We keep hearing the same complaint from small breweries, dairies and pilot labs. Their half-inch lines are screwed together, so cleaning one means wrenches and turning half the pipework. I want a sanitary clamp union set with a female 1/2-14 NPT thread (ASME B1.20.1) at each end. The ends stay on their pipes. One person parts the joint in the middle by hand, without tools, without turning either pipe or sliding it far along. Screwing the ends onto the pipes happens once and may take a wrench. Plan on 20,000 sets a year.

The meeting faces must be the ISO 2852 50.5 mm clamp type, so that either half also takes the caps, valves and seals customers already own. That means 50.5 mm across, a 2.85 mm rim, a 20 degree back, and a face groove of 1.6 mm radius on a 43.5 mm circle. Keep at least 15 mm clear for the flow.

It carries water, beer, milk and alcohol, with some butterfat and hop oil, at up to 10 bar and from -20 to 150 °C. After each batch it's opened, brushed in warm detergent, rinsed and wiped with 70 percent ethanol. Labs also autoclave the parts at 121 °C. It hangs on thin pipe in crowded racks, so keep the closed set under 500 g and within 100 mm in every direction.

**Design reasoning**

**What has to be held together**

The pipe threads seal themselves with their taper and PTFE tape. My problem is the joint in the middle. If liquid at 10 bar reached the whole 50.5 mm face, it would push the halves apart with 1.0 MPa × 2,003 mm² = 2.0 kN. A hand has to beat that and squeeze a rubber seal as well. I count on 2 to 3 Nm from wet fingers on a small nut.

The 20 degree flange backs are a wedge. A V groove that moves inwards by 1 mm closes the faces by 2 × tan 20° = 0.73 mm. So I need a clamp that pulls a V groove inwards all round.

**One hinge, one nut**

Two half-rings with a bolt on each side would be the simplest. At 3 Nm an M8 bolt pulls about 3 / (0.2 × 0.008) = 1.9 kN, so two of them give 3.8 kN. That means two nuts to tighten evenly, and with nuts on both sides the clamp would be about 99 mm wide, against a limit of 100.

A single hinge does the same work with one nut. I put the hinge pin 32.5 mm from the pipe axis and the bolt 36 mm out on the other side. The bolt's lever is then 68.5 / 32.5 = 2.1, and one bolt closes the jaws with 4.0 kN. With friction of 0.2 on the wedge, and counting only the pull along the closing direction, the flanges meet with 3.95 / tan 31.3° = 6.5 kN. At 2 Nm it is 4.3 kN. Both exceed 2.0 kN.

I also consider an over-centre lever in place of the nut. It is quicker, but its throw is fixed. A seal 0.2 mm thicker moves the closing point at the bolt by at least 2 × 0.2 / 0.73 × 2.1 = 1.2 mm, as both jaws ride out, so the lever would need an adjuster. A screw takes up the difference itself, and the M8 thread's lead angle of about 3 degrees holds without a lock.

The bolt swings on a rivet in the lower jaw and drops into an open slot in the upper one. After about 6.5 turns, or 8 mm, the nut clears the fork's tips and the bolt swings out with some 7 mm still in the nut. The upper jaw then opens well past 90 degrees and the clamp comes off the line sideways.

**The ferrules, and where the mass goes**

Everything wetted and metallic is 304 stainless. Detergent and ethanol do not trouble it; bleach would pit it, so bleach is ruled out in use.

The NPT thread needs 13.6 mm of effective length. I give it 15.5 mm of full crests, about one turn more, and let it run out into a 19 mm bore. The last full crests stand at 18.4 - 15.5/16 = 17.4 mm, which is the narrowest point for the flow.

The neck is 24 mm across, leaving 1.4 mm over the thread's root at the mouth. A 30 mm neck would be stiffer, but adds about 135 g to the pair and takes the set past 500 g. It stays round, without flats, so that it wipes clean; the price is a strap wrench at installation. Each ferrule is 41 mm long, with about 32 mm of neck for the strap.

A flange this much wider than its neck is wasteful from bar: more than four fifths would become chips. At 40,000 ferrules a year I forge the blank, turn, groove and thread it in two chuckings, then polish and passivate.

**The seal**

Butterfat and hop oil swell EPDM, so the gasket is FKM. It is a flat ring, 50.5 mm outside and 2 mm thick, with a round bead on each side that centres the two ferrules. The bead is 3.3 mm wide in a 3.2 mm groove, so it stays put in an upright face.

Its bore is 35 mm, the size customers stock for 1.5 inch tube. A gasket reaching in to the 19 mm bore would leave no pocket, but has 1.65 times the area to squeeze with the same hand. I take the wide bore and accept a ring gap of about 1 ml, which is brushed out when the joint is opened.

The jaws' groove is shaped to fit the flanges with their faces 1.55 mm apart, a squeeze of 22.5 percent on the flat land. Compression moulding suits the ring, with the parting at the edges of a land, off the sealing faces.

**The jaws**

Each jaw is an arc 17 mm wide with an outside radius of 31.5 mm. The groove's root is at 26.8 mm, so the flange rims clear it by 1.55 mm; they clear the hinge tongue by 1.25 mm. The forks stay 15 mm apart. Nothing bottoms before the gasket is loaded. The groove's sides against the flanks leave on tangents near both ends, so no groove corner digs into a flange as the jaws close.

A bent strip could make the band, but not the fork, the tongue and the thick lips in one piece. Investment casting in 17-4 PH stainless does, with a slide in the wax die for the groove. The castings are aged at 620 °C and the pin holes drilled afterwards.

The upper jaw ends in an 8.1 mm tongue, the lower one in two ears with an 8.6 mm slot. The bolt's eye is 0.5 mm narrower than its slot too. Both rivets are duplex 2205, 6 mm thick, stepping down to 5 mm at the far cheek. The step takes the force of setting, so the slot isn't squeezed shut and the joint stays free.

**Bolt and nut**

The bolt is headed from wire, with a rolled thread and a ball-shaped eye trimmed flat on two sides. Its stress is about 1.9 kN / 36.6 mm² = 52 MPa. The wing nut is cast, 27 mm across the wings, so 3 Nm asks 110 N at each tip. Its thread opens into a cross hole, which lets the tap run out and a brush get in. Stainless on stainless galls, so thread and seat get food-grade grease, to be renewed as it washes off.

There are no catalogue parts. The hinge is riveted first, then the bolt into its fork. Ferrule, gasket and ferrule go together as a stack and into the lower jaw. The upper jaw closes, the bolt swings in and the nut goes on.

**Check against the brief**

- Clamp faces and 1/2 NPT at both ends: met as drawn, at 50.5 mm across, with a 2.85 mm rim, a 20 degree back and a 1.6 mm groove radius on 43.5 mm, so owned caps, valves and seals fit; gauge the threads. The thin mouth is to be tested at full wrench torque, since the taper stretches it by up to 0.11 mm a turn. Three turns past hand tight make that up to 1.6 percent, at which 304 yields but does not split.
- Parting by hand, pipes not turned: met in layout. The ferrules must move at least 3.7 mm apart to free both beads.
- Clear bore of 15 mm: met, 17.4 mm.
- Closed size under 100 mm: met, 84 × 88 × 83 mm.
- Mass under 500 g: met, about 440 g.
- 10 bar: at 2 Nm the pressure leaves 4.3 - 2.0 = 2.3 kN on the gasket. The 22.5 percent squeeze is meant for 3 Nm; whether 6.5 kN gives it must be worked out from the rubber's stiffness; sealing is to be tested, tightened by wet hands.
- -20 to 150 °C: the metals suit it. Common FKM stiffens near -20 °C and ages in hot water, so the gasket needs a low-temperature, peroxide-cured grade; sealing at both ends is to be tested.
- Fats, detergent and ethanol: suitable materials; swelling of the rubber is to be tested.
- Brushing: met for the faces and the ring gap, which lie open once the joint is parted. The pipe threads and the ring gap hold residue, so this is no joint for cleaning in place. No brush reaches the threads; the buyer has yet to say whether milk allows that.
- Autoclave: to be tested for gasket life, with the nut slack.
- 20,000 sets a year: the processes suit it; not costed.

Strength is the thin point. At 3 Nm I estimate 200 to 235 MPa in the skin of the fork's root, which is at the yield of cast 304. The hinge rivet, taken as a simple beam, comes to about 215 MPa. In 304 that would leave no margin for a clamp on a hot line at 10 bar, so the jaws are 17-4 PH and both rivets duplex 2205. The aged castings yield at about 670 MPa when cold, 2.8 times the fork's stress. The rivets yield at about 450 MPa, or 335 MPa at 150 °C, which is still 1.5 times theirs. Fresh grease can lower the 0.2 in the bolt's sum to about 0.15, which raises these stresses by a third; the hot rivets then keep 335 / 287 = 1.17, and the notch at their step must still be worked out. Nothing limits the torque, so the nut must never see a tool. I want clamps tightened to 4 and 5 Nm and measured for set before release.

design.py (build123d, millimetres) builds the pieces and their assembly, and ends with product, the parts list, where each made piece names the folder of its shop programs. Its other words: bodies: what moves as one, the first standing still; joins: how the copies of a body hold; joints: a tree, each at 0 in the pose drawn; after: joints that move first; holds_by: the pair that keeps a setting, or hand, or load; stops: copies that meet at the end of a range; order: each copy with the way it comes from, and how far; show: about six seconds of the product at work; stands: false if it is held, hung or bolted down; set: formed after fitting; comes_out: pulls right out; yearly: how many are made in a year; spec: the ratings, loads, sizes and flows of such a product; aside: pushed off its place meanwhile.

FILE: design.py
"""Sanitary clamp union: two ferrules with 1/2 NPT female threads, a gasket and a single-pin clamp."""
from math import acos, cos, degrees, radians, sin, tan

from build123d import *


# Ferrule
FLANGE_D, RIM, BEVEL = 50.5, 2.85, 20  # tri-clamp 50.5 face (ISO 2852)
GROOVE_D, GROOVE_R = 43.5, 1.6  # its gasket groove
FERRULE_L, NECK_D, NECK_FILLET = 41, 24, 1.5
BORE_D, MOUTH_D, EDGE_BREAK = 19, 22, 0.3
NPT_MAJOR, NPT_MINOR, NPT_PITCH, NPT_TAPER = 21.22, 18.4, 1.814, 1 / 16  # 1/2-14 NPT (ASME B1.20.1) at the mouth, crests at mid tolerance
CREST_L, NPT_L = 15.5, 18.5  # full crests for a wrench-tight pipe and one turn more; the thread runs out in the bore behind
NPT_D = round(NPT_MAJOR - NPT_L * NPT_TAPER, 2)  # the thread is cut on its taper but drawn plain, at its inner end's major diameter

# Gasket for the tri-clamp 50.5 face, the stock size for 1.5 inch tube, drawn free
GASKET_BORE, GASKET_T = 35, 2
BEAD_R = GROOVE_R + 0.05  # as high as the groove is deep and a little wider, so that it stays in an upright face
FACE_GAP = 1.55  # the land at full hand torque, squeezed by a good fifth

# Jaws; y and z count from the pipe's axis
JAW_R, LIP_R, JAW_W = 31.5, 23, 17
ROOT_R = 26.8  # root of the V groove, clear of the flanges' rims
RUN_OUT = 25  # at this angle from either end the groove's flanks leave on their tangents
CORNER_R, NECK_R, EDGE_R, SLOT_EDGE_R, SEAT_EDGE_R = 1.4, 5, 1, 0.6, 0.3
HINGE_Y, EAR_R = -32.5, 5.5
TONGUE_IN = 26.5  # the tongue passes the rims at this radius
SLOT_W, SIDE_PLAY = 8.6, 0.5  # all three slots; tongue and eye have this play in theirs
SHOULDER, SLOT_FLOOR = 8, 6.5  # from the hinge rivet, along the jaws' backs
FORK_Z, FORK_H, FORK_TIP = 7.5, 9, 45.5
BOLT_Y = 36  # the upper slot ends round the bolt: it stops it upright, and the nut bears on three sides
EYE_SLOT_Y = 32.5  # the lower slot runs on behind it, for the eye

# Rivets: the shoulder seats on the far cheek, so that setting the tail neither swells the shank nor closes the slot
RIVET_D, TENON_D, SHANK_L = 6, 5, (JAW_W + SLOT_W) / 2
PIN_HOLE, TENON_HOLE, RUNNING_HOLE = 6.1, 5.1, 6.2  # near cheek, far cheek, tongue and eye
HEAD_D, HEAD_H, HEAD_RIM = 7, 2, 0.5  # head and tail alike

# Swing bolt, M8-6g; its thread and the nut's seat have food-grade grease against galling
BOLT_D, BOLT_PITCH, BLANK_D, TIP_CHAMFER = 8, 1.25, 7.1, 0.8
BOLT_L, THREAD_L = 44, 35.5  # from the middle of the eye; the tip ends just under the nut's cross hole
EYE_D, EYE_W, EYE_END = 12, SLOT_W - SIDE_PLAY, 5.6  # a ball with two flats and a flat end

# Wing nut
STEM_D, FOOT_R, FLARE_Z, FLARE_R = 13, 0.3, 13.5, 12
WING_W, WING_Z, WING_TOP, NUT_H = 27.2, 22.5, 32, 35
HEAD_T, CHEEK_R, CHEEK_LEAN = 10.2, 28, 4  # thickness at the crown; the cheeks curve toward the tips
RING_D, RING_Z, RING_DRAFT = 16, 24, 2  # the cross hole is drawn from both sides, and has a seam in its middle
NUT_MOUTH = 8.4  # countersink of the thread

AXIS_Z = JAW_R
SEAT_Z, PIVOT_Z = FORK_Z + FORK_H, -FORK_Z - FORK_H / 2
HINGE, PIVOT = Vector(HINGE_Y, 0), Vector(BOLT_Y, -PIVOT_Z)  # in a jaw's own plane, arch up
BACK_ANGLE = degrees(acos((JAW_R - EAR_R) / -HINGE_Y))  # lean of the straight back, tangent to band and ear
LIP_ANGLE = degrees(acos((LIP_R + EAR_R) / -HINGE_Y))  # lean of the lip's run-out, tangent to lip and ear
BACK = Location(HINGE, 90 - BACK_ANGLE)  # at the hinge, x along the back


def polar(r, angle):
    return Vector(r * cos(radians(angle)), r * sin(radians(angle)))


def flange_back(r):
    """Height of the flange's conical back over its face, at radius r."""
    return RIM + (FLANGE_D / 2 - r) * tan(radians(BEVEL))


def nearest(shapes, *points):
    return [shapes.sort_by_distance(point)[0] for point in points]


def make_ferrule():
    mouth, thread_end = FERRULE_L - (MOUTH_D - NPT_D) / 2, FERRULE_L - NPT_L
    root, rim, lip = (NECK_D / 2, flange_back(NECK_D / 2)), (FLANGE_D / 2, RIM), (NECK_D / 2, FERRULE_L)
    with BuildPart() as ferrule:
        with BuildSketch(Plane.XZ) as section:
            Polygon((BORE_D / 2, 0), (FLANGE_D / 2, 0), rim, root, lip, (MOUTH_D / 2, FERRULE_L),
                    (NPT_D / 2, mouth), (NPT_D / 2, thread_end), (BORE_D / 2, thread_end), align=None)
            fillet(nearest(section.vertices(), root), NECK_FILLET)
            fillet(nearest(section.vertices(), (BORE_D / 2, 0), (FLANGE_D / 2, 0), rim, lip), EDGE_BREAK)
            with Locations((GROOVE_D / 2, 0)):
                Circle(GROOVE_R, mode=Mode.SUBTRACT)
        revolve(axis=Axis.Z)
    return ferrule.part


def make_gasket():
    with BuildPart() as gasket:
        with BuildSketch(Plane.XZ):
            with Locations(((FLANGE_D + GASKET_BORE) / 4, 0)):
                Rectangle((FLANGE_D - GASKET_BORE) / 2, GASKET_T)
            with Locations((GROOVE_D / 2, 0)):
                SlotOverall(GASKET_T + 2 * GROOVE_R, 2 * BEAD_R, rotation=90)
        revolve(axis=Axis.Z)
    return gasket.part


def jaw_outline():
    """Both jaws seen along the pipe, arch up: ear, straight back, band, fork and lip."""
    ear_out, ear_in = HINGE + polar(EAR_R, 180 - BACK_ANGLE), HINGE + polar(EAR_R, -LIP_ANGLE)
    back, lip = polar(JAW_R, 180 - BACK_ANGLE), polar(LIP_R, 180 - LIP_ANGLE)
    neck, heel = ((JAW_R**2 - SEAT_Z**2) ** 0.5, SEAT_Z), ((LIP_R**2 - FORK_Z**2) ** 0.5, FORK_Z)
    fork = [neck, (FORK_TIP, SEAT_Z), (FORK_TIP, FORK_Z), heel]
    with BuildSketch() as outline:
        with BuildLine():
            Line(ear_out, back)
            RadiusArc(back, neck, JAW_R)
            Polyline(fork)
            RadiusArc(heel, lip, -LIP_R)
            Line(lip, ear_in)
            ThreePointArc(ear_in, HINGE - (EAR_R, 0), ear_out)
        make_face()
        fillet(nearest(outline.vertices(), neck), NECK_R)
        fillet(nearest(outline.vertices(), *fork[1:]), CORNER_R)
    return outline.sketch


def clamp_groove():
    """The V groove. It fits the flanges' backs all round at full hand torque; until then it bears toward its ends,
    where the bolt has least leverage on the band. Its flanks run out on tangents, so that no corner meets a flange."""
    flank = [(r, FACE_GAP / 2 + flange_back(r)) for r in (LIP_R - 1, ROOT_R + 1)]
    with BuildPart() as groove:
        with BuildSketch(Plane.XZ.rotated((0, 0, RUN_OUT))):
            Polygon(*[(r, -z) for r, z in flank], *flank[::-1], align=None)
        revolve(axis=Axis.Z, revolution_arc=180 - 2 * RUN_OUT)
        extrude(groove.faces().filter_by(GeomType.PLANE), LIP_R)
        Cylinder(ROOT_R, JAW_W, rotation=(0, 0, -90), mode=Mode.INTERSECT)
        fillet(groove.edges(Select.NEW).filter_by(GeomType.LINE, reverse=True), CORNER_R)
    return groove.part


def forked(outline, slot_y, edge_r):
    """A jaw's band: the outline extruded and rounded, with the round-ended slot for the bolt."""
    with BuildPart() as band:
        extrude(outline, JAW_W / 2, both=True)
        fillet(band.edges().filter_by(Plane.XY), EDGE_R)
        with BuildSketch(Plane.XZ):
            SlotCenterPoint((FORK_TIP, 0), (slot_y, 0), SLOT_W)
        extrude(amount=-JAW_R, mode=Mode.SUBTRACT)
        fillet(band.edges(Select.NEW), edge_r)
    return band.part


def upper_casting():
    with BuildPart() as jaw:
        add(forked(jaw_outline(), BOLT_Y, SEAT_EDGE_R))
        with BuildSketch(BACK * Rot(90, 0, 0)):
            with GridLocations(0, SLOT_W - SIDE_PLAY + JAW_W, 1, 2):
                RectangleRounded(2 * SHOULDER, JAW_W, EDGE_R)
        extrude(amount=JAW_R / 2, both=True, mode=Mode.SUBTRACT)
        fillet(jaw.edges(Select.NEW), SLOT_EDGE_R)
        with BuildSketch():
            with Locations(BACK):
                Rectangle(2 * SHOULDER, JAW_R)
            Circle(TONGUE_IN, mode=Mode.INTERSECT)
        extrude(amount=JAW_W, both=True, mode=Mode.SUBTRACT)
        add(clamp_groove(), mode=Mode.SUBTRACT)
    return jaw.part


def lower_casting():
    with BuildPart() as jaw:
        add(forked(jaw_outline(), EYE_SLOT_Y, SLOT_EDGE_R))
        with Locations(BACK):
            Box(2 * SLOT_FLOOR, JAW_R, SLOT_W, mode=Mode.SUBTRACT)
        fillet(jaw.edges(Select.NEW), SLOT_EDGE_R)
        add(clamp_groove(), mode=Mode.SUBTRACT)
    return jaw.part


def make_upper_jaw():
    with BuildPart() as jaw:
        add(upper_casting())
        with Locations(HINGE):
            Hole(RUNNING_HOLE / 2)
    return jaw.part


def make_lower_jaw():
    with BuildPart() as jaw:
        add(lower_casting())
        with Locations(HINGE, PIVOT):
            Hole(TENON_HOLE / 2)
            Cylinder(PIN_HOLE / 2, JAW_W, align=(Align.CENTER, Align.CENTER, Align.MAX), mode=Mode.SUBTRACT)
    return jaw.part


def make_rivet():
    """As set: the head stands on z = 0, the tail lies beyond the jaw."""
    with BuildPart() as rivet:
        with BuildSketch(Plane.XZ):
            with BuildLine():
                head = TangentArc((0, HEAD_H), (HEAD_D / 2, HEAD_RIM), tangent=(1, 0))
                tail = TangentArc((0, -JAW_W - HEAD_H), (HEAD_D / 2, -JAW_W - HEAD_RIM), tangent=(1, 0))
                Polyline(head @ 1, (HEAD_D / 2, 0), (RIVET_D / 2, 0), (RIVET_D / 2, -SHANK_L),
                         (TENON_D / 2, -SHANK_L), (TENON_D / 2, -JAW_W), (HEAD_D / 2, -JAW_W), tail @ 1)
                Line(tail @ 0, head @ 0)
            make_face()
        revolve(axis=Axis.Z)
    return rivet.part


def make_swing_bolt():
    with BuildPart() as bolt:
        Sphere(EYE_D / 2, rotation=(0, 0, 90))
        Cylinder(BLANK_D / 2, BOLT_L - THREAD_L, align=(Align.CENTER, Align.CENTER, Align.MIN))
        with BuildSketch(Plane.XY.offset(BOLT_L)):
            Circle(BOLT_D / 2)
        extrude(amount=-THREAD_L)
        chamfer(bolt.edges().sort_by(Axis.Z)[-1], TIP_CHAMFER)
        Box(EYE_W, 2 * EYE_D, 2 * BOLT_L, mode=Mode.INTERSECT)
        split(bisect_by=Plane.XY.offset(-EYE_END))
        Cylinder(RUNNING_HOLE / 2, EYE_D, rotation=(0, 90, 0), mode=Mode.SUBTRACT)
    return bolt.part


def nut_casting():
    """The wing nut before its thread: a stem that flares into the head, two curved cheeks and the cross hole."""
    with BuildPart() as nut:
        with BuildSketch(Plane.XZ) as section:
            with BuildLine():
                Polyline((0, NUT_H), (0, 0), (STEM_D / 2, 0), (STEM_D / 2, FLARE_Z), (WING_W / 2, WING_Z), (WING_W / 2, WING_TOP))
                TangentArc((0, NUT_H), (WING_W / 2, WING_TOP), tangent=(1, 0))
            make_face()
            fillet(nearest(section.vertices(), (STEM_D / 2, FLARE_Z)), FLARE_R)
            fillet(nearest(section.vertices(), (WING_W / 2, WING_Z), (WING_W / 2, WING_TOP)), CORNER_R)
            fillet(nearest(section.vertices(), (STEM_D / 2, 0)), FOOT_R)
        revolve(axis=Axis.Z)
        for side in (1, -1):
            with Locations(Location((side * HEAD_T / 2, 0, NUT_H), (0, -side * CHEEK_LEAN, 0)) * Pos(-side * CHEEK_R, 0)):
                Cylinder(CHEEK_R, 3 * NUT_H, rotation=(0, 0, 90), mode=Mode.INTERSECT)
            fillet(nut.edges(Select.NEW), EDGE_R)
        with BuildSketch(Plane.YZ):
            with Locations((0, RING_Z)):
                Circle(RING_D / 2)
        extrude(amount=HEAD_T, both=True, taper=-RING_DRAFT, mode=Mode.SUBTRACT)
        fillet(nut.edges(Select.NEW).filter_by(GeomType.CIRCLE, reverse=True), SLOT_EDGE_R)
    return nut.part


def make_wing_nut():
    with BuildPart() as nut:
        add(nut_casting())
        with Locations(Rot(180, 0, 0)):
            CounterSinkHole(BOLT_D / 2, NUT_MOUTH / 2, RING_Z, 90)
    return nut.part


if __name__ == "__main__":
    ferrule, rivet = make_ferrule(), make_rivet()
    assembly = Compound(children=[
        Location((0, 0, AXIS_Z), (-90, -90, 0)) * make_lower_jaw(),  # Lower jaw-1
        Location((0, 0, AXIS_Z), (90, 90, 0)) * make_upper_jaw(),  # Upper jaw-1
        Location((JAW_W / 2, HINGE_Y, AXIS_Z), (0, 90, 0)) * rivet,  # Rivet-1
        Location((JAW_W / 2, BOLT_Y, AXIS_Z + PIVOT_Z), (0, 90, 0)) * rivet,  # Rivet-2
        Location((0, BOLT_Y, AXIS_Z + PIVOT_Z)) * make_swing_bolt(),  # Swing bolt-1
        Location((0, BOLT_Y, AXIS_Z + SEAT_Z)) * make_wing_nut(),  # Wing nut-1
        Location((FACE_GAP / 2, 0, AXIS_Z), (0, 90, 0)) * ferrule,  # Ferrule-1
        Location((-FACE_GAP / 2, 0, AXIS_Z), (0, -90, 0)) * ferrule,  # Ferrule-2
        Location((0, 0, AXIS_Z), (0, 90, 0)) * make_gasket(),  # Gasket-1
    ])

STEEL = "stainless steel 304"
X, Z = [1, 0, 0], [0, 0, 1]
HINGE_AT, PIVOT_AT = [0, HINGE_Y, AXIS_Z], [0, BOLT_Y, AXIS_Z + PIVOT_Z]
NUT_OFF = 360 * round((BOLT_L + PIVOT_Z - SEAT_Z) / BOLT_PITCH)
NUT_SLACK, BOLT_OUT, JAW_OPEN, LIFT, APART = 6.5 * 360, 100, 130, 40, 20
BOLT_IN, BOLT_STOP, JAW_STOP = -0.6, 218, 174
UNLATCHED = {"nut": NUT_SLACK, "bolt": BOLT_OUT}
OPENED = {**UNLATCHED, "jaw": JAW_OPEN}
NUT_GRIP = [0, BOLT_Y + WING_W / 2 - 2, AXIS_Z + SEAT_Z + (WING_Z + WING_TOP) / 2]
FORK_GRIP = [JAW_W / 2, FORK_TIP - 2, AXIS_Z + FORK_Z + FORK_H / 2]
NECK_GRIP = 0.6 * FERRULE_L
RELAXED = (GASKET_T - FACE_GAP) / 2  # out of the clamp, each face only touches the gasket
BEAD_IN = [[APART, 0], [RELAXED + 0.45, 0], [RELAXED + 0.2, 5], [RELAXED, 14]]  # the bead's flanks rub in the mouth of the groove
BEAD_OUT = [[RELAXED, 3], [RELAXED + 0.2, 1.5], [RELAXED + 0.45, 0], [APART, 0]]


def there_and_back(names, joint, travel, grip, at, hold, by, there, back, start=0):
    """The act that opens a joint and the act that closes it again."""
    same = {"joint": joint, "grip": grip, "at": at, "hold": hold, "by": by, "source": "worked"}
    return ({"act": names[0], "from": start, "to": travel, "curve": there, **same},
            {"act": names[1], "from": travel, "to": start, "curve": back, **same})


# The wedge and the jaws' leverage spread a fresh gasket's squeeze over five turns of the nut; after six it passes the fork's tips.
OPENING, CLOSING = zip(
    there_and_back(("loosen the wing nut", "tighten the wing nut"), "nut", NUT_SLACK, "Wing nut-1", NUT_GRIP, "Lower jaw-1",
                   [["Wing nut-1", "Upper jaw-1"], ["Wing nut-1", "Swing bolt-1"], ["Gasket-1", "Ferrule-1"]],
                   [[0, 2000], [45, 1100], [120, 300], [180, 20], [NUT_SLACK, 10]],
                   [[NUT_SLACK, 10], [1775, 20], [1500, 300], [1020, 770], [540, 1400], [200, 2000], [0, 2650]]),
    there_and_back(("swing the bolt out", "swing the bolt in"), "bolt", BOLT_OUT, "Wing nut-1", NUT_GRIP, "Lower jaw-1",
                   ["weight", ["Swing bolt-1", "Rivet-2"]],
                   [[0, 0.02], [45, -0.18], [90, -0.25], [BOLT_OUT, -0.25]], [[BOLT_OUT, 0.27], [90, 0.27], [45, 0.2], [0, 0.02]]),
    there_and_back(("open the jaw", "close the jaw"), "jaw", JAW_OPEN, "Upper jaw-1", FORK_GRIP, "Lower jaw-1",
                   ["weight", ["Upper jaw-1", "Rivet-1"], ["Upper jaw-1", "Ferrule-1"]],
                   [[0, 30], [5, 0.4], [65, 0], [JAW_OPEN, -0.37]], [[JAW_OPEN, 0.4], [65, 0], [0, -0.35]]),
    there_and_back(("lift the ferrules out", "lay the ferrules in"), "lift", LIFT, "Ferrule-2", [-NECK_GRIP, NECK_D / 2, AXIS_Z], "Lower jaw-1",
                   [["Ferrule-2", "Lower jaw-1"]],
                   [[0, 2.2], [LIFT, 2.2]], [[LIFT, -2.2], [0, -2.2]]),
    there_and_back(("part the ferrules", "join the ferrules"), "part", APART, "Ferrule-1", [NECK_GRIP, NECK_D / 2, AXIS_Z], "Ferrule-2",
                   [["Ferrule-1", "Gasket-1"]], BEAD_OUT, BEAD_IN, RELAXED),
    there_and_back(("peel the gasket out", "seat the gasket"), "peel", APART, "Gasket-1", [0, 0, AXIS_Z + FLANGE_D / 2], "Ferrule-2",
                   [["Gasket-1", "Ferrule-2"]], BEAD_OUT, BEAD_IN, RELAXED))

product = {
    "name": "Tri-clamp union, 1/2 NPT female",
    "yearly": 20000,
    "pieces": {
        "Ferrule": {"folder": "ferrule", "material": STEEL, "finish": "polished stainless steel",
                    "threads": [{"male": False, "d": NPT_D, "pitch": NPT_PITCH, "from": [0, 0, FERRULE_L], "to": [0, 0, FERRULE_L - NPT_L]}]},
        "Gasket": {"folder": "gasket", "material": "rubber FKM", "finish": "black rubber"},
        "Upper jaw": {"folder": "upper_jaw", "material": "stainless steel 17-4 PH", "finish": "stainless steel"},
        "Lower jaw": {"folder": "lower_jaw", "material": "stainless steel 17-4 PH", "finish": "stainless steel"},
        "Rivet": {"folder": "rivet", "material": "stainless steel 2205", "finish": "stainless steel", "set": True},
        "Swing bolt": {"folder": "swing_bolt", "material": STEEL, "finish": "stainless steel",
                       "threads": [{"male": True, "d": BOLT_D, "pitch": BOLT_PITCH, "from": [0, 0, BOLT_L], "to": [0, 0, BOLT_L - THREAD_L]}]},
        "Wing nut": {"folder": "wing_nut", "material": STEEL, "finish": "stainless steel",
                     "threads": [{"male": False, "d": BOLT_D, "pitch": BOLT_PITCH, "from": [0, 0, 0], "to": [0, 0, RING_Z - RING_D / 2]}]},
    },
    "bodies": {"lower jaw": ["Lower jaw-1", "Rivet-1", "Rivet-2"], "upper jaw": ["Upper jaw-1"], "swing bolt": ["Swing bolt-1"],
               "wing nut": ["Wing nut-1"], "far ferrule": ["Ferrule-2"], "gasket": ["Gasket-1"], "near ferrule": ["Ferrule-1"]},
    "joins": [["Rivet-1", "Lower jaw-1", "stake"], ["Rivet-2", "Lower jaw-1", "stake"]],
    "joints": [
        {"name": "bolt", "type": "hinge", "on": "lower jaw", "moves": "swing bolt", "at": PIVOT_AT, "axis": [-1, 0, 0],
         "range": [BOLT_IN, BOLT_STOP], "after": {"nut": NUT_SLACK}, "holds_by": "hand"},
        # 0 is the joint hand tight; more torque turns the nut a little further as the gasket gives
        {"name": "nut", "type": "screw", "on": "swing bolt", "moves": "wing nut", "at": PIVOT_AT, "axis": Z,
         "pitch": BOLT_PITCH, "range": [0, NUT_OFF], "comes_out": True},
        {"name": "jaw", "type": "hinge", "on": "lower jaw", "moves": "upper jaw", "at": HINGE_AT, "axis": X,
         "range": [0, JAW_STOP], "after": UNLATCHED, "holds_by": "hand"},
        {"name": "lift", "type": "slide", "on": "lower jaw", "moves": "far ferrule", "at": [0, 0, AXIS_Z], "axis": Z,
         "range": [0, LIFT], "after": OPENED, "comes_out": True, "holds_by": "hand"},
        {"name": "peel", "type": "slide", "on": "far ferrule", "moves": "gasket", "at": [0, 0, AXIS_Z], "axis": X,
         "range": [0, APART], "after": {**OPENED, "lift": LIFT}, "comes_out": True},
        {"name": "part", "type": "slide", "on": "gasket", "moves": "near ferrule", "at": [0, 0, AXIS_Z], "axis": X,
         "range": [0, APART], "after": {**OPENED, "lift": LIFT}, "comes_out": True},
    ],
    "stops": [{"joint": "nut", "at": 0, "between": ["Wing nut-1", "Upper jaw-1"]},
              {"joint": "bolt", "at": BOLT_IN, "between": ["Swing bolt-1", "Upper jaw-1"]},
              {"joint": "bolt", "at": BOLT_STOP, "between": ["Swing bolt-1", "Lower jaw-1"]},
              {"joint": "jaw", "at": 0, "between": ["Upper jaw-1", "Ferrule-1"]},
              {"joint": "jaw", "at": JAW_STOP, "between": ["Upper jaw-1", "Lower jaw-1"]},
              {"joint": "lift", "at": 0, "between": ["Ferrule-2", "Lower jaw-1"]},
              {"joint": "peel", "at": 0, "between": ["Gasket-1", "Ferrule-2"]},
              {"joint": "part", "at": 0, "between": ["Ferrule-1", "Gasket-1"]}],
    "order": [
        {"put": ["Lower jaw-1"]},
        {"put": ["Upper jaw-1"], "from": Z, "travel": LIFT},
        {"put": ["Rivet-1"], "from": X, "travel": 25},
        {"put": ["Swing bolt-1"], "from": [0, 1, 0], "travel": 20},
        {"put": ["Rivet-2"], "from": X, "travel": 25},
        {"group": "flanges", "steps": [{"put": ["Ferrule-2"]},
                                       {"put": ["Gasket-1"], "from": X, "travel": APART},
                                       {"put": ["Ferrule-1"], "from": X, "travel": APART}]},
        {"put": ["@flanges"], "from": Z, "travel": LIFT, "aside": {"Upper jaw-1": [0, -2 * FORK_TIP, 0]}},
        {"put": ["Wing nut-1"], "from": Z, "travel": 20},
    ],
    "show": [{"move": {"nut": NUT_SLACK}, "seconds": 1.2}, {"move": {"bolt": BOLT_OUT}, "seconds": 0.6},
             {"move": {"jaw": JAW_OPEN}, "seconds": 0.7}, {"move": {"lift": LIFT}, "seconds": 0.5},
             {"move": {"part": APART, "peel": APART}, "seconds": 0.7}, {"move": {"part": 0, "peel": 0}, "seconds": 0.6},
             {"move": {"lift": 0}, "seconds": 0.4}, {"move": {"jaw": 0}, "seconds": 0.6},
             {"move": {"bolt": 0}, "seconds": 0.5}, {"move": {"nut": 0}, "seconds": 1}],
    "stands": False,  # its pipes or a hand carry it
    "spec": {
        "size": [2 * FERRULE_L + FACE_GAP, BOLT_Y + WING_W / 2 - HINGE_Y + EAR_R, AXIS_Z + SEAT_Z + NUT_H],
        "grams": 440,  # as drawn
        "mates": [["Ferrule-1", "tri-clamp 50.5"], ["Ferrule-1", "NPT 1/2"], ["Ferrule-2", "NPT 1/2"]],
        "wetted": ["Ferrule-1", "Ferrule-2", "Gasket-1"], "meets": ["water", "ethanol", "autoclave"],
        "range_c": [-20, 150], "bar": 10,
        "flows": [{"of": "water", "bar": 10, "in": [FERRULE_L - 2, 0, AXIS_Z], "out": [2 - FERRULE_L, 0, AXIS_Z], "bore": 17}],  # at the thread's last crests
        "loads": [{"in": "Ferrule-1", "bar": 10}, {"joint": "nut", "newton_metres": 3}],
        "acts": [*OPENING, *CLOSING[::-1]],
    },
}
